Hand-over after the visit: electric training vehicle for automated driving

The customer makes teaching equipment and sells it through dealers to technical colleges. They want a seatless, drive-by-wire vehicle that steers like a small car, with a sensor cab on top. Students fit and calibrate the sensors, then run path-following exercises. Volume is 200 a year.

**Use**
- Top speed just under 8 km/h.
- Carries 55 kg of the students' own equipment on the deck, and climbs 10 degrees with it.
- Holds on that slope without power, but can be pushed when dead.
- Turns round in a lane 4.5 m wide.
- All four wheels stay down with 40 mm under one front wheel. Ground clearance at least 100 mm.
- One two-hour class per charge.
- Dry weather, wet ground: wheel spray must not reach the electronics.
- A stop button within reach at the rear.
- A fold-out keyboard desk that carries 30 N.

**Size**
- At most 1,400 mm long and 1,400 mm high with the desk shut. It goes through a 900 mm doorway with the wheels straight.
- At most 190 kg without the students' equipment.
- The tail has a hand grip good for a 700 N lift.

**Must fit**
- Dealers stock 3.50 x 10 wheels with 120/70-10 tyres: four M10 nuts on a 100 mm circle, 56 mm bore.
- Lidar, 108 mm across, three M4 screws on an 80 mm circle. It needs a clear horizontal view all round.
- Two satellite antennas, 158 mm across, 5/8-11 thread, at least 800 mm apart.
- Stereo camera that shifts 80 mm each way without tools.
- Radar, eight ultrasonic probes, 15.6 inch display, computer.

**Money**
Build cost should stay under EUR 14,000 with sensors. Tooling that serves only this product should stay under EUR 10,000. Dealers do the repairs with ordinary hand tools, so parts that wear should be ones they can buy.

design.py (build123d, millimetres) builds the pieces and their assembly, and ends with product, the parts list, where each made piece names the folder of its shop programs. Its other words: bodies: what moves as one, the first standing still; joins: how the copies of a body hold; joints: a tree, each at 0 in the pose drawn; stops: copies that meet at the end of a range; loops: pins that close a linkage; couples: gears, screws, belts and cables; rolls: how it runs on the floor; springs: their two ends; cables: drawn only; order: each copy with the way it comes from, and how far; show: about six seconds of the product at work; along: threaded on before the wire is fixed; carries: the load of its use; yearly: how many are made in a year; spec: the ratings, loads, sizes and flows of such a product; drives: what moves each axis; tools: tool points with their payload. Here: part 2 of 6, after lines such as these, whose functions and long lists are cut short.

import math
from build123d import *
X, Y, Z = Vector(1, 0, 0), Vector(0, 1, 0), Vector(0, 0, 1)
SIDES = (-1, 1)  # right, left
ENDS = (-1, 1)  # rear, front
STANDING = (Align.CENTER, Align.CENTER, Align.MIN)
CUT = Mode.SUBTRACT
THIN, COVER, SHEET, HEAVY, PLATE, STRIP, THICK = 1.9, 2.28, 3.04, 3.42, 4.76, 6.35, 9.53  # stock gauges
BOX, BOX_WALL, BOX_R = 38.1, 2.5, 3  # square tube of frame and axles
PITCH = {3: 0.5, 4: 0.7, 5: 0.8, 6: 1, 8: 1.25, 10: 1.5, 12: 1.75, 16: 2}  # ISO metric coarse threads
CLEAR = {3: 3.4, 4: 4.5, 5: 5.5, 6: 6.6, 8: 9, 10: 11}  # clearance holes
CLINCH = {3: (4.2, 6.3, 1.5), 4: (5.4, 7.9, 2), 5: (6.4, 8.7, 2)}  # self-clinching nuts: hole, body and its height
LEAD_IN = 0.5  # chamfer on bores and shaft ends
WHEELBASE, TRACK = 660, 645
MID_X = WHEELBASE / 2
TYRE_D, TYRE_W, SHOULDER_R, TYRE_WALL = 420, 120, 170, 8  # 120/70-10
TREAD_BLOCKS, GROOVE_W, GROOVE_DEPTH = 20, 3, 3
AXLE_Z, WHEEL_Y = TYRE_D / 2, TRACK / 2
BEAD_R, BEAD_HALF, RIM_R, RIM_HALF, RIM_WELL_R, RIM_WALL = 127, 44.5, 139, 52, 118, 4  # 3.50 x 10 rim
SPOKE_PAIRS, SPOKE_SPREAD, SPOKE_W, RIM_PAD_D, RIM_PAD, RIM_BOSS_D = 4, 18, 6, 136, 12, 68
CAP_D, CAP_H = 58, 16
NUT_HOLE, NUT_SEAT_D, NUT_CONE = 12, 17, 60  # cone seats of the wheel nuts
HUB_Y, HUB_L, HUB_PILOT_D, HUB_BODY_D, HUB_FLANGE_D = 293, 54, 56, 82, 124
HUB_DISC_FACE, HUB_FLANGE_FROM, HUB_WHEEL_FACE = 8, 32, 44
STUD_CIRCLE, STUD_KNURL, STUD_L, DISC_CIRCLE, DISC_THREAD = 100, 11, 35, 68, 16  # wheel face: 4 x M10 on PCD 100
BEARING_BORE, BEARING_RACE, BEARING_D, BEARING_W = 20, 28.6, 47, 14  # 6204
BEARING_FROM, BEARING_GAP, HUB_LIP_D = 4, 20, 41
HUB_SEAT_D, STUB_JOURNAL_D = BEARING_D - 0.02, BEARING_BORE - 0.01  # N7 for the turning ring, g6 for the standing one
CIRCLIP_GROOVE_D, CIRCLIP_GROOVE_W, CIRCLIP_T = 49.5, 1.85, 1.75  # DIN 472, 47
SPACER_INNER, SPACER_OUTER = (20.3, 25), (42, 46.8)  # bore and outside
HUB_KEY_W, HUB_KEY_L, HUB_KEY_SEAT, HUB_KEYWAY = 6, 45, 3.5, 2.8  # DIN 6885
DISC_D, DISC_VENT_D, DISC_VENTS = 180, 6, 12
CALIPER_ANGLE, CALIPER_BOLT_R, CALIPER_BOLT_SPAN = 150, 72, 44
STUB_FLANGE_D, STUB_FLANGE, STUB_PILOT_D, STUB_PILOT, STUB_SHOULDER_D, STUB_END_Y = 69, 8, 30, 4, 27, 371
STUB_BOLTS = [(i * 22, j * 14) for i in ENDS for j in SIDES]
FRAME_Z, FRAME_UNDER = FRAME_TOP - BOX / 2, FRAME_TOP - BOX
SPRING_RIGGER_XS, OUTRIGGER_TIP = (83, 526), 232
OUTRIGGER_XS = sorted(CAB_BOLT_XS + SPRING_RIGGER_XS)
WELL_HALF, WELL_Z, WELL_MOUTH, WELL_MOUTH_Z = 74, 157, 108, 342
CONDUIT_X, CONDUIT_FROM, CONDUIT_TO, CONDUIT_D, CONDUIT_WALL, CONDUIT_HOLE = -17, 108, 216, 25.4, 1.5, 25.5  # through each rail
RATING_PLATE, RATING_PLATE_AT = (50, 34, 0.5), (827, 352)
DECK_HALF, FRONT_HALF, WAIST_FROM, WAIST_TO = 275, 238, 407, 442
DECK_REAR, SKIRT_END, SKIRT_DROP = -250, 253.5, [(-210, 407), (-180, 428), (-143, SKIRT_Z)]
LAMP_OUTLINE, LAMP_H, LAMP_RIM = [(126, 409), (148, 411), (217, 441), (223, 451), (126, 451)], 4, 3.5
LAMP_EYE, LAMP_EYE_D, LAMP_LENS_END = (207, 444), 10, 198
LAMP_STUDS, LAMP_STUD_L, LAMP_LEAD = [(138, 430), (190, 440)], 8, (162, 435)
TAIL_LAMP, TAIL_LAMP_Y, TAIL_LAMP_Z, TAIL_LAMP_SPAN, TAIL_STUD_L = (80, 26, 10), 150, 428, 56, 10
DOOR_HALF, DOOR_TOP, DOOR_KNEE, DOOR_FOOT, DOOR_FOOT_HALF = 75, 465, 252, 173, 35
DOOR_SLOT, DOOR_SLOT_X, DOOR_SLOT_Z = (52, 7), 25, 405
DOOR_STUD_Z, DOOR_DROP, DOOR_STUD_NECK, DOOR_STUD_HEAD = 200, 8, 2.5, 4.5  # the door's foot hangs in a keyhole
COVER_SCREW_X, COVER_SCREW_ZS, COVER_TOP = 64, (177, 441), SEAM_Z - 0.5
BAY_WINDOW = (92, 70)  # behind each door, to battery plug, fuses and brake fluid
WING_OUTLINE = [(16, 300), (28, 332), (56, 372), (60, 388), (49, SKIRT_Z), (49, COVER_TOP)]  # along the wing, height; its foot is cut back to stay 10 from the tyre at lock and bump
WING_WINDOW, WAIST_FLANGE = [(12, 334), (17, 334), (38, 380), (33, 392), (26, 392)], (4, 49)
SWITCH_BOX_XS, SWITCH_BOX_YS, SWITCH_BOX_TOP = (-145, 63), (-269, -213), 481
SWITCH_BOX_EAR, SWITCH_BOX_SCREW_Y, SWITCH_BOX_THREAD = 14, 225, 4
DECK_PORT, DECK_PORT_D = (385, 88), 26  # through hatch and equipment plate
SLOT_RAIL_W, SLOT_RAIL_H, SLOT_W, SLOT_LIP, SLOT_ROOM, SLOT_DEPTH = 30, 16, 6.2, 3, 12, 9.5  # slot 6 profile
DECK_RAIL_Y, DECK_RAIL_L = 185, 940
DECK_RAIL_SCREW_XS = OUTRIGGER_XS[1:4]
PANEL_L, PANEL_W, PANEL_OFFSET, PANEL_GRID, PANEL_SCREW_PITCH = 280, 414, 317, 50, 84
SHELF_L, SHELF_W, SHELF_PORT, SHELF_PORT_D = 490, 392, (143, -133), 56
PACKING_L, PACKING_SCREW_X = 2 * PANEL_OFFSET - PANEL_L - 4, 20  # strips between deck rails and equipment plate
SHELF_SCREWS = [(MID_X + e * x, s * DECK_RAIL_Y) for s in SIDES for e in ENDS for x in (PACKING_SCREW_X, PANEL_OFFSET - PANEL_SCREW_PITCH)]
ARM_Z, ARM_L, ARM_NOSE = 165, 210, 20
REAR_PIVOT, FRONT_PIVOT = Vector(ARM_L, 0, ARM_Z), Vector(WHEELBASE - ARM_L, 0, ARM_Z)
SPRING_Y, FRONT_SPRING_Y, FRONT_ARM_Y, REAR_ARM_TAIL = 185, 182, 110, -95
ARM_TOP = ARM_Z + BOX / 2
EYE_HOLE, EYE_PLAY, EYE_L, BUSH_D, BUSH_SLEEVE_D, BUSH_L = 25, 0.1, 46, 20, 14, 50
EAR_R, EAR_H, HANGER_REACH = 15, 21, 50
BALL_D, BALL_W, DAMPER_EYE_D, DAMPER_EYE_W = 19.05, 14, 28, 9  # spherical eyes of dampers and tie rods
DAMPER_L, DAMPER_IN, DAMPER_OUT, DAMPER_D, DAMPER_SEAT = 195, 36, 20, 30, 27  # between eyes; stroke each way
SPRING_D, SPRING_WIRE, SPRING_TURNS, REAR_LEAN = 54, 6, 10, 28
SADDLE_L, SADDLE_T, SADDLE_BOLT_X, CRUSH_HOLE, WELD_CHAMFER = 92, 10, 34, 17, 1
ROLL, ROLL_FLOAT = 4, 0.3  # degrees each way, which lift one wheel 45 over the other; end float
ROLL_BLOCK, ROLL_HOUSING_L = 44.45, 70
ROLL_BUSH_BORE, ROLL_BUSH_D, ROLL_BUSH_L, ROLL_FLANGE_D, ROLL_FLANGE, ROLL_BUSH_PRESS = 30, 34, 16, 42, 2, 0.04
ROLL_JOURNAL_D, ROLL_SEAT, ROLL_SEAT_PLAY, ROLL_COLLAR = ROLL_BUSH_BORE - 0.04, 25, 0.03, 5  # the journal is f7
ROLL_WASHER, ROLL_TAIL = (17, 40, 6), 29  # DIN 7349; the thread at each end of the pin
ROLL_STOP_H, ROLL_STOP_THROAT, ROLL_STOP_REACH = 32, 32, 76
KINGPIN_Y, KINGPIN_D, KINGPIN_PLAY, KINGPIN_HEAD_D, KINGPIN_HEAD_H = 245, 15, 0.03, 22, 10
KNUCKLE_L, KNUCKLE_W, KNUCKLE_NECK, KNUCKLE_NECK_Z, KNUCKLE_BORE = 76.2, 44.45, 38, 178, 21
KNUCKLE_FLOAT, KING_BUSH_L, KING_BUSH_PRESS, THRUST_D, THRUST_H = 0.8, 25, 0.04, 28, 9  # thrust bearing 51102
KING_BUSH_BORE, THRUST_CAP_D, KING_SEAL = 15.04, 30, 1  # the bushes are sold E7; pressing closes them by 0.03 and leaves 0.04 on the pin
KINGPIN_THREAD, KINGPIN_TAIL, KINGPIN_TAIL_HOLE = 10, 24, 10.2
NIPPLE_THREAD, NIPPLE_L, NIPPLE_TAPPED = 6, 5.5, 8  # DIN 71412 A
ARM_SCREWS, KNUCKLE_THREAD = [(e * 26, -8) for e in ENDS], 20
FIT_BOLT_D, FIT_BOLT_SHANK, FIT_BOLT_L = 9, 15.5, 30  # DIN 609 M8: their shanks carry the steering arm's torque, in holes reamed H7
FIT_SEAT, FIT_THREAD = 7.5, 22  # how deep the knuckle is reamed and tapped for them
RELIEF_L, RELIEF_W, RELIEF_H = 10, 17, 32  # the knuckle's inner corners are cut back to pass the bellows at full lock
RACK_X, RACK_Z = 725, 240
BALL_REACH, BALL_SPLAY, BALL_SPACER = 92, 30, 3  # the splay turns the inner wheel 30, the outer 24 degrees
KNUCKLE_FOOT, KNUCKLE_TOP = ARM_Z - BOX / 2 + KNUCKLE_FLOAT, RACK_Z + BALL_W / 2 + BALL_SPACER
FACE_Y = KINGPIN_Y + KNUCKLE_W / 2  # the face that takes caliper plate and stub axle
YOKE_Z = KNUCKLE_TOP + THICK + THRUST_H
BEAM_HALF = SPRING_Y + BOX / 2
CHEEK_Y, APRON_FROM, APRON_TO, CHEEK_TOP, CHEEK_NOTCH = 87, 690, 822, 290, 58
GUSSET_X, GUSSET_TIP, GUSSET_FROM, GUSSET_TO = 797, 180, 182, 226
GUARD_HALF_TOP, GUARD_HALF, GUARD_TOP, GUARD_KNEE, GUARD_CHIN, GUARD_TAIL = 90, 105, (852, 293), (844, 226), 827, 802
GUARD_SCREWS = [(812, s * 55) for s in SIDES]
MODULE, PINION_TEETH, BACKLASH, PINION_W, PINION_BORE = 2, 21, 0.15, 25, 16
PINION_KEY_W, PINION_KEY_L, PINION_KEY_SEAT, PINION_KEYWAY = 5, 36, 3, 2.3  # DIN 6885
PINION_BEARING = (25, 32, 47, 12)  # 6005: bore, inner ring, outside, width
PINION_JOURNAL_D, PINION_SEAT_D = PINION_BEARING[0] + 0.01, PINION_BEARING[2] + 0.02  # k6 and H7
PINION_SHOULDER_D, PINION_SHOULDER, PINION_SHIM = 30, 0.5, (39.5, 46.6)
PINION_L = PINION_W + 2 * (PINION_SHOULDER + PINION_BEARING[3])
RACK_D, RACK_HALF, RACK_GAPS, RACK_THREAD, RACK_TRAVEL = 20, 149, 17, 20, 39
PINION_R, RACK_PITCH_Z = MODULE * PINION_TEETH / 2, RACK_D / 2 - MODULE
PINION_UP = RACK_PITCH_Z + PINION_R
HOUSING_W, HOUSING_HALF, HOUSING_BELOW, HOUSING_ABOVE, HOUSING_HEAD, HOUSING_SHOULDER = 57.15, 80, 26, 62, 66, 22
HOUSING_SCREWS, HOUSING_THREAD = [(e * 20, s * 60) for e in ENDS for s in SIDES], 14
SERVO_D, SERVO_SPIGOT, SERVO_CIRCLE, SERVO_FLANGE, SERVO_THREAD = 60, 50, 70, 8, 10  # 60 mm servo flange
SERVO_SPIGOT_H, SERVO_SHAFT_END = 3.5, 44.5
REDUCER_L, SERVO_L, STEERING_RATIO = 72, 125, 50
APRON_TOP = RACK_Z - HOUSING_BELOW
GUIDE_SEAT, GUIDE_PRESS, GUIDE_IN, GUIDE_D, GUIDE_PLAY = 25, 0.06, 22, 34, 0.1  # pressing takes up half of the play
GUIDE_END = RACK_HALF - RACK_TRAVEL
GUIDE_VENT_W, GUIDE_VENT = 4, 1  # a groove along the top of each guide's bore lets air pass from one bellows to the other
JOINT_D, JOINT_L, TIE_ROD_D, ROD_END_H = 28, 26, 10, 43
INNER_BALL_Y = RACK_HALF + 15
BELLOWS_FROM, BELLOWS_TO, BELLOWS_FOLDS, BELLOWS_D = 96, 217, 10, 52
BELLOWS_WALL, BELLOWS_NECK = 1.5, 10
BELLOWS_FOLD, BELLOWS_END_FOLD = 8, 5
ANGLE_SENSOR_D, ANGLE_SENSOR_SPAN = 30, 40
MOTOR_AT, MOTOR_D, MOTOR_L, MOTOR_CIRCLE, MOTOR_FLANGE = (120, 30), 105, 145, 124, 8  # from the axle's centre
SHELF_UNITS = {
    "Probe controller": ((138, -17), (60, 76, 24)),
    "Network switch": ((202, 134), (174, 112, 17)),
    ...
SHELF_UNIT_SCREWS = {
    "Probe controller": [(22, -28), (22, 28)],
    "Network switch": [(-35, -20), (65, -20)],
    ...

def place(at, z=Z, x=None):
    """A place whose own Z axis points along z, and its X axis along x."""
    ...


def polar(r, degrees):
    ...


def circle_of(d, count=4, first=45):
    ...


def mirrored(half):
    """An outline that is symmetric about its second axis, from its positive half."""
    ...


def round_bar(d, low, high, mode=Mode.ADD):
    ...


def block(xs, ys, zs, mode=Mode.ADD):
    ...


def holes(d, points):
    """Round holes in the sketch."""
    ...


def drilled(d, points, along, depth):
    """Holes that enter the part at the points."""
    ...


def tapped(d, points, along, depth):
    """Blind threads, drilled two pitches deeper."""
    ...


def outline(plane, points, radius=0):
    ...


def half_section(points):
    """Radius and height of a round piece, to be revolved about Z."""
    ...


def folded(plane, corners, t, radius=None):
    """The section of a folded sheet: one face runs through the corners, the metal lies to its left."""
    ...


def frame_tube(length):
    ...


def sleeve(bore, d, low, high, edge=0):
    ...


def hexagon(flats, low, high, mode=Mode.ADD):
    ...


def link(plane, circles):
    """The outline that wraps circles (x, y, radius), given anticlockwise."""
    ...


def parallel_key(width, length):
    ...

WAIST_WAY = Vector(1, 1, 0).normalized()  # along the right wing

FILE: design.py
def make_right_cover():
    crease, reach, rear, wing_foot = WAIST_FROM - MID_X, 64, SKIRT_END + 0.5 - MID_X, WING_OUTLINE[0][1]
    wing = Plane((crease, 0, 0), x_dir=WAIST_WAY, z_dir=WAIST_WAY.cross(Z))
    with BuildPart() as cover:
        extrude(folded(Plane.XY.offset(wing_foot), [(rear, 0), (crease, 0), (crease + reach * WAIST_WAY.X, reach * WAIST_WAY.Y)], COVER), amount=COVER_TOP - wing_foot)
        block((rear, crease - COVER), (0, COVER), (WELL_Z, wing_foot))
        extrude(outline(wing, [*WING_OUTLINE, (reach, COVER_TOP), (reach, wing_foot)]), amount=-COVER, mode=CUT)
        extrude(outline(wing, WING_WINDOW, 2), amount=-COVER, mode=CUT)
        with BuildSketch(Plane.XZ):
            with Locations((0, DOOR_SLOT_Z)):
                RectangleRounded(*BAY_WINDOW, 8)
            with Locations((0, DOOR_STUD_Z + DOOR_DROP / 2)):
                SlotCenterToCenter(DOOR_DROP, DOOR_STUD_NECK + 0.6, rotation=90)
            with Locations((0, DOOR_STUD_Z + DOOR_DROP)):
                Circle(DOOR_STUD_HEAD / 2 + 0.5)
        extrude(amount=-COVER, mode=CUT)
        drilled(CLEAR[5], [(e * COVER_SCREW_X, 0, z) for e in ENDS for z in COVER_SCREW_ZS], Y, COVER)
    return cover.part


def make_left_cover():
    with BuildPart() as cover:
        add(mirror(make_right_cover(), Plane.XZ, mode=Mode.PRIVATE))
    return cover.part


def make_door():
    with BuildPart() as door:
        with BuildSketch(Plane.XZ) as blank:
            Polygon(*mirrored([(DOOR_FOOT_HALF, DOOR_FOOT), (DOOR_HALF, DOOR_KNEE), (DOOR_HALF, DOOR_TOP)]), align=None)
            chamfer(blank.vertices().group_by(Axis.Y)[-1], 8)
            fillet(blank.vertices(), 4)
            with Locations(*[(e * DOOR_SLOT_X, DOOR_SLOT_Z) for e in ENDS]):
                SlotOverall(*DOOR_SLOT, rotation=90, mode=CUT)
            holes(CLEAR[5], [(e * COVER_SCREW_X, COVER_SCREW_ZS[1]) for e in ENDS])
            holes(CLINCH[4][0], [(0, DOOR_STUD_Z)])
        extrude(amount=COVER / 2, both=True)
    return door.part


def make_door_stud():
    """Pressed flush into the door; its origin is on the door's inner face."""
    neck = COVER + 0.3
    with BuildPart() as stud:
        round_bar(CLINCH[4][0] + 0.04, -COVER, 0)
        round_bar(DOOR_STUD_NECK, 0, neck)
        round_bar(DOOR_STUD_HEAD, neck, neck + 1.5)
    return stud.part


SWITCH_BOX_AT = Vector(CONDUIT_X, -SWITCH_BOX_SCREW_Y, FRAME_UNDER - THIN)
SWITCH_BOX_SCREWS = [(x - CONDUIT_X, 0) for x in OUTRIGGER_XS[:2]]


def make_switch_box():
    """Between two outriggers, it shuts the backs of stop button, power button and isolator, and their leads, off from the wheel arch."""
    (rear, front), (outer, inner) = [x - SWITCH_BOX_AT.X for x in SWITCH_BOX_XS], [y - SWITCH_BOX_AT.Y for y in SWITCH_BOX_YS]
    high, corner, ear = SWITCH_BOX_TOP - SWITCH_BOX_AT.Z, 2 * THIN + 1, SWITCH_BOX_EAR / 2
    with BuildPart() as box:
        extrude(folded(Plane.YZ.offset(rear + corner), [(outer, high), (outer, 0), (inner, 0), (inner, high)], THIN), amount=front - rear - 2 * corner)
        extrude(folded(Plane.XZ.offset(ear + 2.5), [(rear, high), (rear, 0), (front, 0), (front, high)], THIN), amount=-outer - corner - ear - 2.5)
        with BuildSketch():
            SlotCenterPoint(((SWITCH_BOX_SCREWS[0][0] + SWITCH_BOX_SCREWS[1][0]) / 2, 0), SWITCH_BOX_SCREWS[1], SWITCH_BOX_EAR)
        extrude(amount=THIN)
        drilled(CLEAR[SWITCH_BOX_THREAD], SWITCH_BOX_SCREWS, Z, THIN)
        with BuildSketch(Plane.XZ.offset(-inner)):
            with Locations((0, FRAME_Z - SWITCH_BOX_AT.Z + high / 2)):
                SlotCenterToCenter(high, CONDUIT_D + 1, rotation=90)  # it slides up round the conduit
        extrude(amount=THIN, mode=CUT)
    return box.part


def slot_rail_section():
    """A slot 6 aluminium profile; its slot opens toward +X."""
    with BuildSketch() as section:
        with Locations((SLOT_RAIL_H / 2, 0)):
            Rectangle(SLOT_RAIL_H, SLOT_RAIL_W)
            with GridLocations(0, (SLOT_RAIL_W + SLOT_ROOM) / 2, 1, 2):
                Rectangle(SLOT_RAIL_H - 5, 4.5, mode=CUT)
        with Locations((SLOT_RAIL_H - SLOT_DEPTH, 0)):
            Rectangle(SLOT_DEPTH, SLOT_W, align=(Align.MIN, Align.CENTER), mode=CUT)
            Rectangle(SLOT_DEPTH - SLOT_LIP, SLOT_ROOM, align=(Align.MIN, Align.CENTER), mode=CUT)
    return section.sketch


def slot_rail(length, screws):
    with BuildPart() as rail:
        extrude(slot_rail_section(), amount=length / 2, both=True)
        drilled(9, [(SLOT_RAIL_H, 0, z) for z in screws], -X, SLOT_LIP)  # lets the screw's head into the slot
        drilled(CLEAR[5], [(0, 0, z) for z in screws], X, SLOT_RAIL_H - SLOT_DEPTH)
    return rail.part


def make_deck_rail():
    return slot_rail(DECK_RAIL_L, [x - MID_X for x in DECK_RAIL_SCREW_XS])


def make_deck_panel():
    with BuildPart() as panel:
        with BuildSketch():
            RectangleRounded(PANEL_L, PANEL_W, 5)
            with GridLocations(PANEL_GRID, PANEL_GRID, 5, 6):
                Circle(3, mode=CUT)
            with GridLocations(PANEL_SCREW_PITCH, 2 * DECK_RAIL_Y, 3, 2):
                Circle(CLEAR[5] / 2, mode=CUT)
        extrude(amount=SHEET)
    return panel.part


SHELF_UNIT_HOLES = [(at[0] + x, at[1] + y) for name, (at, _) in SHELF_UNITS.items() for x, y in SHELF_UNIT_SCREWS[name]]


def make_equipment_plate():
    with BuildPart() as plate:
        with BuildSketch():
            RectangleRounded(SHELF_L, SHELF_W, 5)
            for d, points in ((SHELF_PORT_D, [SHELF_PORT]), (DECK_PORT_D, [DECK_PORT]), (CLEAR[5], SHELF_SCREWS), (CLEAR[4], SHELF_UNIT_HOLES)):
                holes(d, [(x - MID_X, y) for x, y in points])
        extrude(amount=PLATE)
    return plate.part


def make_packing_strip():
    """It fills the gap between the panels, so that the equipment plate bears on the rail all along."""
    with BuildPart() as strip:
        with BuildSketch():
            RectangleRounded(PACKING_L, SLOT_RAIL_W, 3)
            holes(CLEAR[5], circle_of(2 * PACKING_SCREW_X, 2, 0))
        extrude(amount=SHEET)
    return strip.part


def lamp_lens(side):
    with BuildPart() as lens:
        with BuildSketch(Plane.YZ.offset(LAMP_H - 1)):
            Polygon(*[(side * y, z) for y, z in LAMP_OUTLINE], align=None)
            offset(amount=-LAMP_RIM)
        extrude(amount=2)
        split(bisect_by=Plane((0, side * LAMP_LENS_END, 0), z_dir=-side * Y))
    return lens.part


def lamp_eye(side):
    with BuildPart() as eye:
        with Locations(place((LAMP_H - 1, side * LAMP_EYE[0], LAMP_EYE[1]), X)):
            round_bar(LAMP_EYE_D, 0, 3)
        fillet(eye.edges().sort_by(Axis.X)[-1], 1.8)
    return eye.part


def lamp_body(side):
    with BuildPart() as lamp:
        extrude(outline(Plane.YZ, [(side * y, z) for y, z in LAMP_OUTLINE], 3), amount=LAMP_H)
        add([lamp_lens(side), lamp_eye(side)], mode=CUT)
        with Locations(*[place((0, side * y, z), -X) for y, z in LAMP_STUDS]):
            round_bar(3, 0, LAMP_STUD_L)
    return lamp.part


def make_tail_lamp():
    with BuildPart() as lamp:
        with BuildSketch():
            RectangleRounded(*TAIL_LAMP[:2], 8)
        extrude(amount=TAIL_LAMP[2])
        fillet(lamp.edges().group_by(Axis.Z)[-1], 3)
        with Locations(*circle_of(TAIL_LAMP_SPAN, 2, 0)):
            round_bar(4, -TAIL_STUD_L, 0)
    return lamp.part


def make_rating_plate():
    with BuildPart() as plate:
        with BuildSketch():
            RectangleRounded(*RATING_PLATE[:2], 2)
        extrude(amount=RATING_PLATE[2])
    return plate.part


# ================================================================ suspension
REAR_TOP_EYE = Vector(SPRING_RIGGER_XS[0] - HANGER_REACH, 0, FRAME_UNDER - EAR_H)
FRONT_TOP_EYE = Vector(SPRING_RIGGER_XS[1] + BOX / 2 + EAR_H, 0, FRAME_Z)
REAR_LOW_EYE = REAR_TOP_EYE - Z.rotate(Axis.Y, REAR_LEAN) * DAMPER_L
FRONT_RISE = FRAME_Z - (YOKE_Z + THICK + EAR_H)
FRONT_LOW_EYE = FRONT_TOP_EYE + Vector(math.sqrt(DAMPER_L**2 - FRONT_RISE**2), 0, -FRONT_RISE)
DAMPER_ENDS = [(REAR_LOW_EYE, REAR_TOP_EYE), (FRONT_LOW_EYE, FRONT_TOP_EYE)]
DAMPERS = [(low + s * y * Y, top + s * y * Y) for (low, top), y in zip(DAMPER_ENDS, (SPRING_Y, FRONT_SPRING_Y)) for s in SIDES]
ROLL_COLLAR_X = WHEELBASE - ROLL_BLOCK / 2
ROLL_JOURNAL_L = ROLL_HOUSING_L + 2 * ROLL_FLANGE + ROLL_FLOAT
ARM_CROSS_X = ROLL_COLLAR_X - ROLL_COLLAR - ROLL_JOURNAL_L / 2
ARM_CROSS_END = FRONT_ARM_Y + BOX / 2
ARM_CROSS_L = ARM_CROSS_END - ROLL_BLOCK / 2
TRAILING_ARM_L, LEADING_ARM_L = ARM_NOSE + ARM_L - REAR_ARM_TAIL, ARM_NOSE + ARM_CROSS_X - BOX / 2 - FRONT_PIVOT.X


def swing(pivot, low, top, length):
    """Degrees that an axle rises until its damper has this length."""
    a, b = (low - pivot).length, (top - pivot).length
    angle = lambda c: math.degrees(math.acos((a * a + b * b - c * c) / (2 * a * b)))
    return angle(DAMPER_L) - angle(length)


def make_trailing_arm():
    with BuildPart() as arm:
        add(frame_tube(TRAILING_ARM_L))
        drilled(EYE_HOLE, [(0, -BOX / 2, ARM_NOSE)], Y, BOX)
        drilled(CRUSH_HOLE, [(-BOX / 2, 0, ARM_NOSE + ARM_L + e * SADDLE_BOLT_X) for e in ENDS], X, BOX)
    return arm.part


def make_leading_arm():
    with BuildPart() as arm:
        add(frame_tube(LEADING_ARM_L))
        drilled(EYE_HOLE, [(0, -BOX / 2, ARM_NOSE)], Y, BOX)
    return arm.part


def make_arm_cross():
    """Two of these tie the leading arms to the roll housing."""
    return frame_tube(ARM_CROSS_L)


def roll_block(bore, length, edge):
    with BuildPart() as body:
        Box(ROLL_BLOCK, ROLL_BLOCK, length)
        round_bar(bore, -length / 2, length / 2, CUT)
        chamfer(body.edges().filter_by(GeomType.CIRCLE), edge)
    return body.part


def make_roll_housing():
    return roll_block(ROLL_BUSH_D, ROLL_HOUSING_L, ROLL_FLANGE)


def make_roll_bush():
    """Its flange lies on z = 0."""
    r, outer, end = ROLL_BUSH_BORE / 2, (ROLL_BUSH_D + ROLL_BUSH_PRESS) / 2, ROLL_FLANGE - ROLL_BUSH_L
    with BuildPart() as bush:
        revolve(half_section([(r, end), (outer - 0.4, end), (outer, end + 1), (outer, 0), (ROLL_FLANGE_D / 2, 0), (ROLL_FLANGE_D / 2, ROLL_FLANGE), (r + 1, ROLL_FLANGE), (r, ROLL_FLANGE - 1)]), Axis.Z)
    return bush.part


def make_roll_stop():
    """A hook on each end of the arm cross; the beam rises against it. Its origin is on the tube's axis."""
    tilt, half = math.radians(ROLL), BOX / 2 + 3
    under = BOX / 2 / math.cos(tilt) + (ARM_CROSS_END + STRIP) * math.tan(tilt)
    with BuildPart() as stop:
        extrude(outline(Plane.XZ, [(-half, -half), (half, -half), (ROLL_STOP_THROAT, 0), (ROLL_STOP_THROAT, under), (ROLL_STOP_REACH, under), (ROLL_STOP_REACH, under + ROLL_STOP_H / 2),
                                   (ROLL_STOP_THROAT, under + ROLL_STOP_H), (0, under + ROLL_STOP_H), (-half, half)], 4), amount=STRIP / 2, both=True)
    return stop.part


def make_arm_eye():
    return sleeve(BUSH_D, EYE_HOLE - EYE_PLAY, -EYE_L / 2, EYE_L / 2, LEAD_IN)


def make_crush_sleeve():
    """Keeps the saddle bolt from flattening the arm; its welds fill the chamfers and are dressed flush."""
    with BuildPart() as spacer:
        round_bar(CRUSH_HOLE - EYE_PLAY, 0, BOX)
        chamfer(spacer.edges().filter_by(GeomType.CIRCLE), WELD_CHAMFER)
        round_bar(CLEAR[10], 0, BOX, CUT)
    return spacer.part


def make_rear_ear():
    foot, tail = ARM_TOP - REAR_LOW_EYE.Z, REAR_ARM_TAIL + 6 - REAR_LOW_EYE.X
    with BuildPart() as ear:
        with BuildSketch(Plane.XZ):
            Circle(EAR_R)
            Polygon((tail, foot), (-SADDLE_L / 2 - 6 - REAR_LOW_EYE.X, foot), polar(EAR_R, -8), polar(EAR_R, 167), align=None)
            holes(10.3, [(0, 0)])
        extrude(amount=HEAVY / 2, both=True)
    return ear.part


def make_pivot_bush():
    return sleeve(BUSH_SLEEVE_D + 0.1, BUSH_D, -EYE_L / 2, EYE_L / 2, LEAD_IN)


def make_pivot_sleeve():
    with BuildPart() as inner:
        add(sleeve(10.2, BUSH_SLEEVE_D, -BUSH_L / 2, BUSH_L / 2))
        for s in SIDES:  # thrust collars
            add(sleeve(10.2, BUSH_D - 2, *sorted((s * (EYE_L / 2 + 0.1), s * BUSH_L / 2))))
        ends = inner.edges().filter_by(GeomType.CIRCLE).group_by(Axis.Z)
        chamfer(ends[0] + ends[-1], LEAD_IN)
    return inner.part


DAMPER_GLAND, DAMPER_ROD_D, DAMPER_BORE = 120, 10, 22


def damper_eye(z, seat):
    """A spherical eye on a flat neck, which leaves it room to tilt in its fork."""
    block((-10, 10), (-DAMPER_EYE_W / 2, DAMPER_EYE_W / 2), (z, seat))
    with Locations(place((0, 0, z), Y)):
        Cylinder(DAMPER_EYE_D / 2, DAMPER_EYE_W)
        Sphere(BALL_D / 2 + 0.03, mode=CUT)


def make_damper_body():
    with BuildPart() as body:
        round_bar(SPRING_D, DAMPER_SEAT - 5, DAMPER_SEAT)
        round_bar(DAMPER_D, DAMPER_SEAT, DAMPER_GLAND)
        round_bar(DAMPER_BORE, DAMPER_SEAT + 5, DAMPER_GLAND - 8, CUT)
        round_bar(DAMPER_ROD_D + 0.1, DAMPER_GLAND - 8, DAMPER_GLAND, CUT)
        damper_eye(0, DAMPER_SEAT - 5)
    return body.part


def make_damper_rod():
    piston, seat = DAMPER_GLAND - 8 - DAMPER_OUT, DAMPER_L - DAMPER_SEAT
    with BuildPart() as rod:
        round_bar(DAMPER_BORE - 0.1, piston - 10, piston)
        round_bar(DAMPER_ROD_D, piston, seat)
        round_bar(DAMPER_D, DAMPER_GLAND + DAMPER_IN, seat)  # bump stop
        round_bar(SPRING_D, seat, seat + 5)
        damper_eye(DAMPER_L, seat + 5)
    return rod.part


def make_damper_spring():
    high = DAMPER_L - 2 * DAMPER_SEAT - SPRING_WIRE
    with BuildPart() as spring:
        with BuildLine():
            coil = Helix(high / SPRING_TURNS, high, (SPRING_D - SPRING_WIRE) / 2, center=(0, 0, SPRING_WIRE / 2))
        with BuildSketch(Plane(coil @ 0, z_dir=coil % 0)):
            Circle(SPRING_WIRE / 2)
        sweep(is_frenet=True)
    return spring.part


# ================================================================ front axle
POST_L, BEAM_L = YOKE_Z - ARM_TOP, BEAM_HALF - ROLL_BLOCK / 2
ROLL_SEAT_L, ROLL_JOURNAL_END = ROLL_BLOCK - 1, -ROLL_COLLAR - ROLL_JOURNAL_L


def make_axle_beam():
    """The beam is two of these, welded to the axle boss."""
    return frame_tube(BEAM_L)


def make_axle_boss():
    return roll_block(ROLL_SEAT, ROLL_BLOCK, LEAD_IN)


def roll_pin_ends(journal):
    """The two ends of the roll pin, each from its tip to the collar's rim; the collar's front face is z = 0."""
    seat, r, collar, front, rear = (ROLL_SEAT - ROLL_SEAT_PLAY) / 2, journal / 2, ROLL_FLANGE_D / 2, ROLL_BLOCK + ROLL_TAIL, ROLL_JOURNAL_END - ROLL_TAIL
    nose = ROLL_JOURNAL_D / 2 - 1
    return ([(6.6, front), (8, front - 1.4), (8, ROLL_SEAT_L), (seat - LEAD_IN, ROLL_SEAT_L), (seat, ROLL_SEAT_L - LEAD_IN), (seat, 0), (collar, 0)],
            [(6.6, rear), (8, rear + 1.4), (8, ROLL_JOURNAL_END), (nose, ROLL_JOURNAL_END), (r, ROLL_JOURNAL_END + r - nose), (r, -ROLL_COLLAR), (collar, -ROLL_COLLAR)])


def make_roll_pin():
    """One nut draws it into the axle boss, the other draws a washer onto its journal's end; 120 N m each."""
    front, rear = roll_pin_ends(ROLL_JOURNAL_D)
    with BuildPart() as pin:
        revolve(half_section([(0, front[0][1]), *front, *reversed(rear), (0, rear[0][1])]), Axis.Z)
    return pin.part


def make_axle_post():
    return frame_tube(POST_L)


def make_lower_yoke():
    with BuildPart() as yoke:
        with BuildSketch():
            add(link(Plane.XY, [(0, 0, 20), (0, -75, 27)]))
            holes(KINGPIN_TAIL_HOLE, [(0, 0)])
        extrude(amount=THICK)
    return yoke.part


def make_upper_yoke():
    cheek, post = CHEEK_Y + PLATE - KINGPIN_Y, SPRING_Y - KINGPIN_Y
    with BuildPart() as yoke:
        with BuildSketch():
            Circle(20)
            Polygon((-17, cheek), (33, cheek), (33, post + 22), polar(20, 20), polar(20, 170), (-27, post + 22), (-27, post - 26), align=None)
            with Locations((6, (cheek + post - BOX / 2) / 2)):
                SlotOverall(50, 18, rotation=90, mode=CUT)
            holes(KINGPIN_D, [(0, 0)])
        extrude(amount=THICK / 2, both=True)
    return yoke.part


def make_cheek():
    back, front, notch = WHEELBASE - BOX / 2, WHEELBASE + BOX / 2, CHEEK_NOTCH / 2
    with BuildPart() as cheek:
        with BuildSketch(Plane.XZ):
            Polygon((back, ARM_TOP), (front, ARM_TOP), (front, ARM_Z - 14), (GUSSET_X + 3, GUSSET_FROM - 4), (GUSSET_X + 3, APRON_TOP - PLATE), (APRON_TO, APRON_TOP - PLATE),
                    (APRON_TO + 20, CHEEK_TOP), (back, CHEEK_TOP), align=None)
            with Locations((RACK_X, RACK_Z + CHEEK_NOTCH + 6)):
                SlotOverall(3 * CHEEK_NOTCH, CHEEK_NOTCH, rotation=90, mode=CUT)  # the steering gear drops in
        extrude(amount=PLATE / 2, both=True)
    return cheek.part


def make_apron():
    with BuildPart() as apron:
        with BuildSketch():
            with Locations((APRON_FROM - RACK_X, 0)):
                Rectangle(APRON_TO - APRON_FROM, 2 * CHEEK_Y, align=(Align.MIN, Align.CENTER))
            holes(CLEAR[6], HOUSING_SCREWS)
            holes(CLEAR[6], [(x - RACK_X, y) for x, y in GUARD_SCREWS])
        extrude(amount=-PLATE)
    return apron.part


def make_axle_gusset():
    reach, high = GUSSET_TIP - CHEEK_Y - PLATE, GUSSET_TO - GUSSET_FROM
    with BuildPart() as gusset:
        with BuildSketch(Plane.YZ):
            Polygon((0, 0), (reach, 0), (reach, high - 6), (reach - 6, high), (0, high), align=None)
            with Locations((reach / 2 + 2, high / 2)), GridLocations(26, 0, 3, 1):
                SlotOverall(28, 12, rotation=115, mode=CUT)
        extrude(amount=SHEET / 2, both=True)
    return gusset.part


def make_nose_guard():
    low, (top_x, top_z), (knee_x, knee_z) = APRON_TOP - PLATE - SHEET, GUARD_TOP, GUARD_KNEE
    up = Vector(top_x - knee_x, 0, top_z - knee_z)
    face = Plane((knee_x, 0, knee_z), x_dir=Y, z_dir=Y.cross(up))
    with BuildPart() as guard:
        extrude(folded(Plane.XZ, [(GUARD_TAIL, low), (GUARD_CHIN, low), GUARD_KNEE, GUARD_TOP], SHEET), amount=GUARD_HALF, both=True)
        with BuildSketch(face):
            Polygon((-14, 44), (0, 31), (14, 44), align=None)
            for s in SIDES:
                Polygon((s * GUARD_HALF, 14), (s * GUARD_HALF, up.length), (s * (GUARD_HALF_TOP - 14), up.length), (s * (GUARD_HALF_TOP + 6), up.length - 20), align=None)
                with Locations((s * 58, 28)):
                    SlotOverall(34, 10, rotation=90 + s * 32)
        extrude(amount=-SHEET, mode=CUT)
        drilled(CLEAR[6], [(x, y, low) for x, y in GUARD_SCREWS], Z, SHEET)
    return guard.part


RELIEFS = [[(e * KNUCKLE_L / 2, RELIEF_W - KNUCKLE_W / 2), (e * (KNUCKLE_L / 2 - RELIEF_L), -KNUCKLE_W / 2)] for e in ENDS]


def make_knuckle():
    """Its origin is where kingpin and wheel axis cross; the wheel is toward +Y."""
    foot, top, neck = KNUCKLE_FOOT - AXLE_Z, KNUCKLE_TOP - AXLE_Z, KNUCKLE_NECK_Z - AXLE_Z
    across = (-KNUCKLE_W / 2, KNUCKLE_W / 2)
    with BuildPart() as knuckle:
        block((-KNUCKLE_L / 2, KNUCKLE_L / 2), across, (neck, top))
        block((-KNUCKLE_NECK / 2, KNUCKLE_NECK / 2), across, (foot, neck))
        with BuildSketch(Plane.XY.offset(top)):
            for on_end, on_side in RELIEFS:
                Polygon(on_end, on_side, (on_end[0], on_side[1]), align=None)
        extrude(amount=-RELIEF_H, mode=CUT)
        round_bar(KNUCKLE_BORE, foot, top, CUT)
        chamfer(knuckle.edges().filter_by(GeomType.CIRCLE), LEAD_IN)
        drilled(STUB_PILOT_D, [(0, KNUCKLE_W / 2, 0)], -Y, STUB_PILOT + 1)
        tapped(8, [(x, KNUCKLE_W / 2, z) for x, z in STUB_BOLTS], -Y, KNUCKLE_THREAD)
        drilled(FIT_BOLT_D, [(x, y, top) for x, y in ARM_SCREWS], -Z, FIT_SEAT)
        tapped(8, [(x, y, top) for x, y in ARM_SCREWS], -Z, FIT_THREAD)
        drilled(NIPPLE_THREAD, [(KNUCKLE_L / 2, 0, 0)], -X, NIPPLE_TAPPED)
        drilled(NIPPLE_THREAD - PITCH[NIPPLE_THREAD], [(KNUCKLE_L / 2, 0, 0)], -X, KNUCKLE_L / 2)  # grease way to the room between the bushes
    return knuckle.part


def make_steering_arm():
    with BuildPart() as arm:
        with BuildSketch():
            add(link(Plane.XY, [(*ARM_SCREWS[0], 12), (*ARM_SCREWS[1], 10), (BALL_REACH, BALL_SPLAY, 13), (0, 0, 19)]))
            holes(KINGPIN_D + 1, [(0, 0)])
            holes(FIT_BOLT_D, ARM_SCREWS)
            holes(10.2, [(BALL_REACH, BALL_SPLAY)])
        extrude(amount=THICK / 2, both=True)
    return arm.part


KINGPIN_L = YOKE_Z + THICK + KNUCKLE_FLOAT - (ARM_Z - BOX / 2)  # from its shoulder to its head


def make_kingpin():
    """Its nut draws its shoulder onto the lower yoke with 20 N m; its head stands clear of the upper one."""
    r, head, tail = (KINGPIN_D - KINGPIN_PLAY) / 2, KINGPIN_HEAD_D / 2, KINGPIN_THREAD / 2
    with BuildPart() as pin:
        revolve(half_section([(0, -KINGPIN_TAIL), (tail - 1, -KINGPIN_TAIL), (tail, 1 - KINGPIN_TAIL), (tail, 0), (r - 0.3, 0), (r, 0.3), (r, KINGPIN_L), (head, KINGPIN_L),
                              (head, KINGPIN_L + KINGPIN_HEAD_H - 1), (head - 1, KINGPIN_L + KINGPIN_HEAD_H), (0, KINGPIN_L + KINGPIN_HEAD_H)]), Axis.Z)
        drilled(5, [(-head, 0, KINGPIN_L + KINGPIN_HEAD_H / 2)], X, 2 * head)  # for a tommy bar
    return pin.part


def make_thrust_race():
    """The lower washer of the thrust bearing with its caged balls."""
    with BuildPart() as race:
        add(sleeve(KINGPIN_D + 1, THRUST_D, 0, 3))
        with Locations((0, 0, 4.4)):
            Torus((KINGPIN_D + THRUST_D) / 4, 1.6)
    return race.part


def make_thrust_washer():
    """The upper washer, with the cap that reaches down over balls and lower washer."""
    with BuildPart() as washer:
        add(sleeve(KINGPIN_D, THRUST_CAP_D, 6, THRUST_H))
        add(sleeve(THRUST_D + 0.3, THRUST_CAP_D, 0.6, 6))
    return washer.part


# ================================================================ hubs, brakes and wheels; Z points out along the axle
STUB_Y = FACE_Y + PLATE
STUB_SEAT = HUB_Y + BEARING_FROM - STUB_Y
STUB_THREAD_FROM = STUB_SEAT + 2 * BEARING_W + BEARING_GAP - 1
STUB_L = STUB_END_Y - STUB_Y
BEARING_TO = BEARING_FROM + 2 * BEARING_W + BEARING_GAP
DISC_Y = HUB_Y + HUB_DISC_FACE - SHEET
WHEEL_FACE_Y = HUB_Y + HUB_WHEEL_FACE
CALIPER_BOLTS = [(CALIPER_BOLT_R, s * CALIPER_BOLT_SPAN / 2) for s in SIDES]
CALIPER_EARS = [polar(math.hypot(x, y), CALIPER_ANGLE + math.degrees(math.atan2(y, x))) for x, y in CALIPER_BOLTS]


def make_stub_axle():
    pilot, back, seat, flange = STUB_PILOT_D / 2 - 0.02, -PLATE - STUB_PILOT, STUB_JOURNAL_D / 2, STUB_FLANGE_D / 2
    with BuildPart() as stub:
        revolve(half_section([(0, back), (pilot - LEAD_IN, back), (pilot, back + LEAD_IN), (pilot, 0), (flange, 0), (flange, STUB_FLANGE - LEAD_IN), (flange - LEAD_IN, STUB_FLANGE),
                              (STUB_SHOULDER_D / 2 + 2, STUB_FLANGE), (STUB_SHOULDER_D / 2, STUB_FLANGE + 2), (STUB_SHOULDER_D / 2, STUB_SEAT), (seat, STUB_SEAT),
                              (seat, STUB_THREAD_FROM - LEAD_IN), (seat - LEAD_IN, STUB_THREAD_FROM), (8, STUB_THREAD_FROM), (8, STUB_L - 1.4), (6.6, STUB_L), (0, STUB_L)]), Axis.Z)
        drilled(CLEAR[8], STUB_BOLTS, Z, STUB_FLANGE)
    return stub.part


def hub(inside):
    pilot, body, flange = HUB_PILOT_D / 2 - 0.03, HUB_BODY_D / 2, HUB_FLANGE_D / 2
    outside = [(pilot - LEAD_IN, 0), (pilot, LEAD_IN), (pilot, HUB_DISC_FACE), (body - LEAD_IN, HUB_DISC_FACE), (body, HUB_DISC_FACE + LEAD_IN), (body, HUB_FLANGE_FROM),
               (flange - LEAD_IN, HUB_FLANGE_FROM), (flange, HUB_FLANGE_FROM + LEAD_IN), (flange, HUB_WHEEL_FACE - LEAD_IN), (flange - LEAD_IN, HUB_WHEEL_FACE),
               (pilot, HUB_WHEEL_FACE), (pilot, HUB_L - LEAD_IN), (pilot - LEAD_IN, HUB_L)]
    with BuildPart() as turned:
        revolve(half_section(outside + inside), Axis.Z)
        drilled(STUD_KNURL, [(x, y, HUB_FLANGE_FROM) for x, y in circle_of(STUD_CIRCLE)], Z, HUB_WHEEL_FACE - HUB_FLANGE_FROM)
        tapped(6, [(x, y, HUB_DISC_FACE) for x, y in circle_of(DISC_CIRCLE, first=0)], Z, DISC_THREAD)
    return turned.part

def make_front_hub():
    seat, groove, groove_from = HUB_SEAT_D / 2, CIRCLIP_GROOVE_D / 2, BEARING_FROM - CIRCLIP_GROOVE_W
    return hub([(HUB_LIP_D / 2, HUB_L), (HUB_LIP_D / 2, BEARING_TO), (seat, BEARING_TO), (seat, BEARING_FROM), (groove, BEARING_FROM), (groove, groove_from),
                (seat, groove_from), (seat, LEAD_IN), (seat + LEAD_IN, 0)])


def make_rear_hub():
    bore = BEARING_BORE / 2
    with BuildPart() as keyed:
        add(hub([(bore, HUB_L), (bore, LEAD_IN), (bore + LEAD_IN, 0)]))
        block((0, bore + HUB_KEYWAY), (-HUB_KEY_W / 2, HUB_KEY_W / 2), (0, HUB_L), CUT)
    return keyed.part


def make_inner_spacer():
    return sleeve(*SPACER_INNER, 0, BEARING_GAP)


def make_outer_spacer():
    return sleeve(*SPACER_OUTER, 0, BEARING_GAP)


def make_circlip():
    with BuildPart() as clip:
        add(sleeve(42.5, CIRCLIP_GROOVE_D, 0, CIRCLIP_T))
        block((0, CIRCLIP_GROOVE_D), (-5, 5), (0, CIRCLIP_T), CUT)
    return clip.part


def disc(bore, low, high):
    with BuildPart() as plate:
        with BuildSketch(Plane.XY.offset(low)):
            Circle(DISC_D / 2)
            holes(bore, [(0, 0)])
            holes(CLEAR[6] - 0.2, circle_of(DISC_CIRCLE, first=0))
            holes(16, circle_of(104, 8, 22.5))
            holes(DISC_VENT_D, circle_of(DISC_D - 18, DISC_VENTS, 0) + circle_of(DISC_D - 38, DISC_VENTS, 15))
        extrude(amount=high - low)
    return plate.part


def make_brake_disc():
    return disc(HUB_PILOT_D, 0, SHEET)


def make_caliper_plate():
    with BuildPart() as plate:
        with BuildSketch(Plane.XZ):
            add(link(Plane.XY, [(0, 0, STUB_FLANGE_D / 2 + 1), (*CALIPER_EARS[0], 12), (*CALIPER_EARS[1], 12)]))
            holes(STUB_PILOT_D + 0.3, [(0, 0)])
            holes(CLEAR[8], STUB_BOLTS + CALIPER_EARS)
        extrude(amount=PLATE / 2, both=True)
    return plate.part


def make_caliper():
    """A two-piston hydraulic caliper; it stands on the caliper plate and reaches over the disc at +X."""
    disc = DISC_Y - STUB_Y
    with BuildPart() as caliper:
        with BuildSketch(Plane.XY.offset(disc - 17)) as body:
            Circle(DISC_D / 2 + 16)
            Circle(DISC_D / 2 - 28, mode=CUT)
            Polygon((0, 0), polar(2 * DISC_D, -23), polar(2 * DISC_D, 23), align=None, mode=Mode.INTERSECT)
            fillet(body.vertices(), 8)
        extrude(amount=37)
        fillet(caliper.edges().group_by(Axis.Z)[-1], 4)
        with Locations(*CALIPER_BOLTS):
            round_bar(17, 0, disc - 10)
        round_bar(DISC_D + 4, disc - 0.3, disc + SHEET + 0.3, CUT)  # between the pads
        drilled(8, CALIPER_BOLTS, Z, 18)
        with Locations((DISC_D / 2 + 6, 0)):
            round_bar(11, disc - 25, disc - 17)  # hose union
    return caliper.part


def make_rim():
    face, lip = WHEEL_FACE_Y - WHEEL_Y, BEAD_R - RIM_WALL
    barrel = [(RIM_R, BEAD_HALF), (BEAD_R, BEAD_HALF), (BEAD_R, 28), (RIM_WELL_R, 16), (RIM_WELL_R, -16), (BEAD_R, -28), (BEAD_R, -BEAD_HALF), (RIM_R, -BEAD_HALF)]
    inside = [(RIM_R, -RIM_HALF + 2), (RIM_R - 3, -RIM_HALF), (BEAD_R, -RIM_HALF + 2), (lip, -BEAD_HALF), (lip, -30), (RIM_WELL_R - RIM_WALL, -18)]
    with BuildPart() as rim:
        with BuildSketch(Plane.XY.offset(face + RIM_PAD / 2)):
            with PolarLocations(0, SPOKE_PAIRS):
                for s in SIDES:
                    x, y = polar(lip + 2, s * SPOKE_SPREAD)
                    Polygon((24, s * 3 - SPOKE_W * 0.8), (x, y - SPOKE_W / 2), (x, y + SPOKE_W / 2), (24, s * 3 + SPOKE_W * 0.8), align=None)
        extrude(amount=RIM_HALF)
        with BuildSketch(Plane.XZ):  # the spokes' crown and their hollow back
            with BuildLine():
                Polyline((BEAD_R - 1, BEAD_HALF), (BEAD_R - 1, 30), (RIM_PAD_D / 2, face), (0, face), (0, RIM_HALF - 1), (RIM_BOSS_D / 2, RIM_HALF - 1))
                ThreePointArc((RIM_BOSS_D / 2, RIM_HALF - 1), (80, RIM_HALF + 1), (BEAD_R - 1, BEAD_HALF))
            make_face()
        revolve(axis=Axis.Z, mode=Mode.INTERSECT)
        revolve(half_section(barrel + inside + [(r, -z) for r, z in reversed(inside)]), Axis.Z)
        revolve(half_section([(0, face), (RIM_PAD_D / 2, face), (RIM_PAD_D / 2, face + RIM_PAD - 3), (RIM_PAD_D / 2 - 5, face + RIM_PAD), (RIM_BOSS_D / 2 + 3, face + RIM_PAD),
                              (RIM_BOSS_D / 2 - 2, RIM_HALF), (0, RIM_HALF)]), Axis.Z)
        round_bar(HUB_PILOT_D, face, RIM_HALF, CUT)
        with Locations(*[(x, y, face + RIM_PAD) for x, y in circle_of(STUD_CIRCLE)]):
            CounterSinkHole(NUT_HOLE / 2, NUT_SEAT_D / 2, RIM_PAD, NUT_CONE)
        with Locations(place((*polar(RIM_WELL_R - RIM_WALL + 1, 45), 8), -Vector(*polar(1, 45)), Z)):
            round_bar(7, 0, 18)  # valve
    return rim.part


def make_tyre():
    half, rise = TYRE_W / 2, TYRE_D / 2 - SHOULDER_R
    crown = (half**2 + rise**2) / (2 * rise)  # radius of the tread across the tyre
    centre = TYRE_D / 2 - crown
    across = lambda degrees: Pos(centre, 0, 0) * Rot(0, -degrees, 0) * Pos(crown, 0, 0)
    with BuildPart() as pattern:
        for s in SIDES:
            with Locations(across(s * 19) * Pos(0, 14, 0), across(s * 36) * Pos(0, 24, 0)):
                Box(2 * GROOVE_DEPTH, 22, GROOVE_W)
            with BuildSketch(Plane(across(s * 42) * Rot(s * 22, 0, 0) * Pos(-crown, -8, 0) * Rot(0, 22, 0))):
                with Locations((crown, 0)):
                    Rectangle(2 * GROOVE_DEPTH, GROOVE_W)
            pivot = Plane(across(s * 42) * Rot(s * 22, 0, 0) * Pos(-crown, -8, 0))
            revolve(axis=Axis(pivot.origin, -pivot.y_dir), revolution_arc=42)
    with BuildPart() as tyre:
        with BuildSketch(Plane.XZ):
            with BuildLine():
                ThreePointArc((SHOULDER_R, -half), (TYRE_D / 2, 0), (SHOULDER_R, half))
                ThreePointArc((SHOULDER_R - 5, TYRE_WALL - half), (TYRE_D / 2 - TYRE_WALL, 0), (SHOULDER_R - 5, half - TYRE_WALL))
                for s in SIDES:
                    ThreePointArc((SHOULDER_R, s * half), (RIM_R + 13, s * (half - 3)), (RIM_R + 1, s * (RIM_HALF - 2)))
                    Polyline((RIM_R + 1, s * (RIM_HALF - 2)), (RIM_R + 1, s * BEAD_HALF), (BEAD_R, s * BEAD_HALF), (BEAD_R, s * (BEAD_HALF - 10)), (RIM_R + 5, s * (BEAD_HALF - 6)), (SHOULDER_R - 5, s * (half - TYRE_WALL)))
            make_face()
        revolve(axis=Axis.Z)
        with PolarLocations(0, TREAD_BLOCKS):
            add(pattern.part, mode=CUT)
    return tyre.part


def make_hub_cap():
    r = HUB_PILOT_D / 2
    with BuildPart() as cap:
        revolve(half_section([(r - 2, -8), (r, -8), (r, 0), (CAP_D / 2, 0), (CAP_D / 2, 5), (CAP_D / 2 - 9, CAP_H), (0, CAP_H), (0, CAP_H - 2), (CAP_D / 2 - 10, CAP_H - 2), (r - 2, 4)]), Axis.Z)
    return cap.part


# ================================================================ steering gear
RACK_GAP_YS = [(k - RACK_GAPS // 2) * math.pi * MODULE for k in range(RACK_GAPS)]
SERVO_BOLTS = circle_of(SERVO_CIRCLE)
PINION_IN = (HOUSING_W - PINION_L) / 2  # from each face of the housing to a bearing
PINION_BEARING_ZS = (PINION_IN, HOUSING_W - PINION_IN - PINION_BEARING[3])
PINION_KEY_AT = place((PINION_BORE / 2 - PINION_KEY_SEAT, 0, (PINION_IN + SERVO_SHAFT_END) / 2), X, Z)
TIE_ROD = Vector(WHEELBASE + BALL_REACH - RACK_X, KINGPIN_Y + BALL_SPLAY - INNER_BALL_Y, 0)  # the left one, ball to ball


def make_steering_housing():
    """Its origin is the middle of the rack. The teeth are greased; the room round the rack stays free for the bellows' air."""
    across = (-HOUSING_W / 2, HOUSING_W / 2)
    with BuildPart() as housing:
        block(across, (-HOUSING_HALF, HOUSING_HALF), (-HOUSING_BELOW, HOUSING_SHOULDER))
        block(across, (-HOUSING_HEAD / 2, HOUSING_HEAD / 2), (HOUSING_SHOULDER, HOUSING_ABOVE))
        drilled(GUIDE_SEAT, [(0, -HOUSING_HALF, 0)], Y, 2 * HOUSING_HALF)
        drilled(PINION_SEAT_D, [(-HOUSING_W / 2, 0, PINION_UP)], X, HOUSING_W)
        drilled(SERVO_SPIGOT, [(-HOUSING_W / 2, 0, PINION_UP)], X, PINION_IN)
        mouths = [face for axis in (Axis.X, Axis.Y) for n in (0, -1) for face in housing.faces().filter_by(axis).group_by(axis)[n]]
        chamfer([edge for face in mouths for edge in face.edges().filter_by(GeomType.CIRCLE)], LEAD_IN)
        for e in ENDS:
            tapped(5, [(e * HOUSING_W / 2, y, PINION_UP + z) for y, z in SERVO_BOLTS], -e * X, SERVO_THREAD)
        tapped(6, [(x, y, -HOUSING_BELOW) for x, y in HOUSING_SCREWS], Z, HOUSING_THREAD)
    return housing.part


def make_steering_cover():
    with BuildPart() as cover:
        with BuildSketch():
            RectangleRounded(HOUSING_HEAD - 2, HOUSING_HEAD - 2, 6)
            holes(CLEAR[5], SERVO_BOLTS)
            holes(16, [(0, 0)])
            holes(3, circle_of(ANGLE_SENSOR_SPAN, 2, 0))
        extrude(amount=PLATE)
    return cover.part


def make_rack():
    """Along Z, with its teeth toward +X."""
    flank, root, top = math.tan(math.radians(20)), RACK_PITCH_Z - 1.25 * MODULE, RACK_D / 2 + 1
    half = lambda x: math.pi * MODULE / 4 + (x - RACK_PITCH_Z) * flank
    with BuildPart() as rack:
        round_bar(RACK_D, -RACK_HALF, RACK_HALF)
        chamfer(rack.edges().filter_by(GeomType.CIRCLE), LEAD_IN)
        with BuildSketch(Plane.XZ):
            with Locations(*[(0, y) for y in RACK_GAP_YS]):
                Polygon((root, -half(root)), (top, -half(top)), (top, half(top)), (root, half(root)), align=None)
        extrude(amount=RACK_D, both=True, mode=CUT)
        for s in SIDES:
            tapped(12, [(0, 0, s * RACK_HALF)], -s * Z, RACK_THREAD)
    return rack.part


def make_pinion():
    """It runs in two bearings of its own, so the reducer's shaft carries torque alone."""
    base, tip, root = PINION_R * math.cos(math.radians(20)), PINION_R + MODULE, PINION_R - 1.25 * MODULE
    involute = lambda r: math.tan(math.acos(base / r)) - math.acos(base / r)
    half = lambda r: math.degrees(math.pi / (2 * PINION_TEETH) - BACKLASH / (2 * PINION_R) + involute(PINION_R) - involute(r))
    radii = [base + (tip - base) * k / 5 for k in range(6)]
    with BuildSketch() as tooth:
        with BuildLine():
            for s in SIDES:
                Polyline((root - 1, 0), polar(root, s * half(base)), polar(base, s * half(base)))
                Spline(*[polar(r, s * half(r)) for r in radii])
            ThreePointArc(polar(tip, -half(tip)), (tip, 0), polar(tip, half(tip)))
        make_face()
    end, shoulder, journal, bore = PINION_L / 2, PINION_W / 2 + PINION_SHOULDER, PINION_JOURNAL_D / 2, PINION_BORE / 2
    side = [(PINION_SHOULDER_D / 2, shoulder), (journal, shoulder), (journal, end - LEAD_IN), (journal - LEAD_IN, end), (bore + LEAD_IN, end), (bore, end - LEAD_IN)]
    with BuildPart() as pinion:
        with BuildSketch():
            Circle(root)
            with PolarLocations(0, PINION_TEETH):
                add(tooth.sketch)
            holes(PINION_BORE, [(0, 0)])
        extrude(amount=PINION_W / 2, both=True)
        revolve(half_section(side + [(r, -z) for r, z in reversed(side)]), Axis.Z)
        block((0, bore + PINION_KEYWAY), (-PINION_KEY_W / 2, PINION_KEY_W / 2), (-end, end), CUT)
    return pinion.part


def make_pinion_shim():
    """Between the cover and the outer ring of the front bearing."""
    return sleeve(*PINION_SHIM, 0, HEAVY)


def make_rack_guide():
    bore, seat, end = (RACK_D + GUIDE_PLAY) / 2, (GUIDE_SEAT + GUIDE_PRESS) / 2, GUIDE_END - HOUSING_HALF
    with BuildPart() as guide:
        revolve(half_section([(bore, -GUIDE_IN), (seat - LEAD_IN, -GUIDE_IN), (seat, LEAD_IN - GUIDE_IN), (seat, 0), (GUIDE_D / 2, 0), (GUIDE_D / 2, end - 1), (GUIDE_D / 2 - 1, end),
                              (bore + LEAD_IN, end), (bore, end - LEAD_IN)]), Axis.Z)
        block((0, bore + GUIDE_VENT), (-GUIDE_VENT_W / 2, GUIDE_VENT_W / 2), (-GUIDE_IN, end), CUT)
    return guide.part


def make_ball_spacer():
    return sleeve(10.2, 13, 0, BALL_SPACER)


def make_joint_housing():
    """The housing of an axial ball joint; it is screwed into the rack's end and is the rack's stop."""
    ball = INNER_BALL_Y - RACK_HALF
    with BuildPart() as housing:
        round_bar(JOINT_D, 0, JOINT_L)
        round_bar(12, -15, 0)
        for s in SIDES:
            block((-JOINT_D, JOINT_D), (s * 12, s * JOINT_D), (0, 10), CUT)  # spanner flats
        with Locations((0, 0, ball)):
            Sphere(10.05, mode=CUT)
            Cone(5.5, 12.5, JOINT_L - ball, align=STANDING, mode=CUT)
    return housing.part


def make_tie_rod():
    with BuildPart() as rod:
        Sphere(10)
        round_bar(TIE_ROD_D, 0, TIE_ROD.length - ROD_END_H + 15)
    return rod.part


def make_rod_end():
    """Female rod end M10: the ball's bore runs along Y, the shank points to -Z."""
    with BuildPart() as body:
        Cylinder(13, 10.5, rotation=(90, 0, 0))
        fillet(body.edges().filter_by(GeomType.CIRCLE), 1.5)
        round_bar(15, -ROD_END_H, -11.3)
        hexagon(17, -ROD_END_H, 6.5 - ROD_END_H)
        round_bar(10, -ROD_END_H, 20 - ROD_END_H, CUT)
        Sphere(BALL_D / 2 + 0.03, mode=CUT)
    return body.part


def make_bellows():
    """Z runs out along the rack from the inner ball; its neck leans with the tie rod, and grips it by its own stretch so that the rod can be turned to set the toe."""
    start, end, wall = BELLOWS_FROM - INNER_BALL_Y, BELLOWS_TO - INNER_BALL_Y, BELLOWS_WALL
    first, cuff = GUIDE_END + 2 - INNER_BALL_Y, GUIDE_D / 2 + wall
    step = (end - first) / (2 * BELLOWS_FOLDS)
    depths = [BELLOWS_END_FOLD, *[0, BELLOWS_FOLD] * (BELLOWS_FOLDS - 1), 0, BELLOWS_END_FOLD]
    folds = [(BELLOWS_D / 2 - depth, first + k * step) for k, depth in enumerate(depths)]
    inside = [(r - wall, z) for r, z in folds[:-1]] + [(folds[-1][0] - wall, end - wall), (0, end - wall)]
    rod = Rot(0, math.degrees(math.atan2(TIE_ROD.X, TIE_ROD.Y)), 0)
    with BuildPart() as bellows:
        revolve(half_section([(cuff - wall, start), (cuff, start), (cuff, first - 2), *folds, (0, end), *reversed(inside), (cuff - wall, first - 2)]), Axis.Z)
        with Locations(rod):
            round_bar(TIE_ROD_D + 4, end, end + BELLOWS_NECK)
            round_bar(TIE_ROD_D, end - 10, end + BELLOWS_NECK, CUT)
    return bellows.part


def make_bellows_clip():
    r = GUIDE_D / 2 + BELLOWS_WALL
    with BuildPart() as clip:
        add(sleeve(2 * r, 2 * r + 1.2, 0, 7))
        block((r + 0.3, r + 4), (-4, 4), (0, 7))  # the ear that is pinched
    return clip.part


# The steering servo's parts: the reducer's flange lies on z = 0, the motor toward -Z.
SERVO_TAIL = -REDUCER_L - SERVO_L


def make_reducer_case():
    with BuildPart() as case:
        with BuildSketch():
            RectangleRounded(SERVO_D, SERVO_D, 4)
            holes(CLEAR[5], SERVO_BOLTS)
        extrude(amount=-SERVO_FLANGE)
        round_bar(SERVO_D, -REDUCER_L, -SERVO_FLANGE)
        round_bar(SERVO_SPIGOT - 0.04, 0, SERVO_SPIGOT_H)
        round_bar(40, 1, SERVO_SPIGOT_H, CUT)
        round_bar(46, 6 - REDUCER_L, -24, CUT)  # ring gear
        round_bar(17.06, -24, 1, CUT)
        round_bar(15, -REDUCER_L, 6 - REDUCER_L, CUT)
    return case.part


def make_reducer_output():
    end = SERVO_SHAFT_END
    with BuildPart() as output:
        round_bar(45, 6.1 - REDUCER_L, -24.1)  # planet carriers
        round_bar(14.6, 6 - REDUCER_L, -40, CUT)
        round_bar(17, -24.1, 2)
        round_bar(PINION_BORE - 0.02, 2, end)
        with Locations(PINION_KEY_AT):
            add(parallel_key(PINION_KEY_W, PINION_KEY_L), mode=CUT)
        round_bar(5, end - 12, end, CUT)
    return output.part


def make_servo_stator():
    with BuildPart() as stator:
        round_bar(SERVO_D, SERVO_TAIL, -REDUCER_L)
        chamfer(stator.edges().sort_by(Axis.Z)[0], 3)
        round_bar(31, SERVO_TAIL + 38, -REDUCER_L - 12, CUT)  # bore of the wound stack
        round_bar(14.06, SERVO_TAIL + 20, -REDUCER_L, CUT)
        round_bar(44, SERVO_TAIL + 4, SERVO_TAIL + 24, CUT)  # room of the encoder
        with Locations(*[(0, s * 13, 0) for s in SIDES]):
            round_bar(14, SERVO_TAIL - 10, SERVO_TAIL)  # sockets for power and encoder
    return stator.part


def make_servo_rotor():
    with BuildPart() as rotor:
        round_bar(14, SERVO_TAIL + 12, -41)
        round_bar(30, SERVO_TAIL + 38.1, -REDUCER_L - 12.1)
        round_bar(36, SERVO_TAIL + 12, SERVO_TAIL + 14)  # encoder disc
    return rotor.part


def make_magnet_screw():
    """It carries the angle sensor's magnet in its head, on the end of the reducer's shaft."""
    with BuildPart() as screw:
        round_bar(5, -10, 0)
        hexagon(12, 0, 10)
    return screw.part


def make_angle_sensor():
    with BuildPart() as sensor:
        with BuildSketch():
            SlotOverall(ANGLE_SENSOR_SPAN + 10, 14)
            holes(CLEAR[3], circle_of(ANGLE_SENSOR_SPAN, 2, 0))
        extrude(amount=4)
        round_bar(ANGLE_SENSOR_D, 0, 16)
        round_bar(15.8, -6, 0)
    return sensor.part


# ================================================================ transaxle; Z points left along the axle, Y down
INPUT_AT = (MOTOR_AT[0], -MOTOR_AT[1])
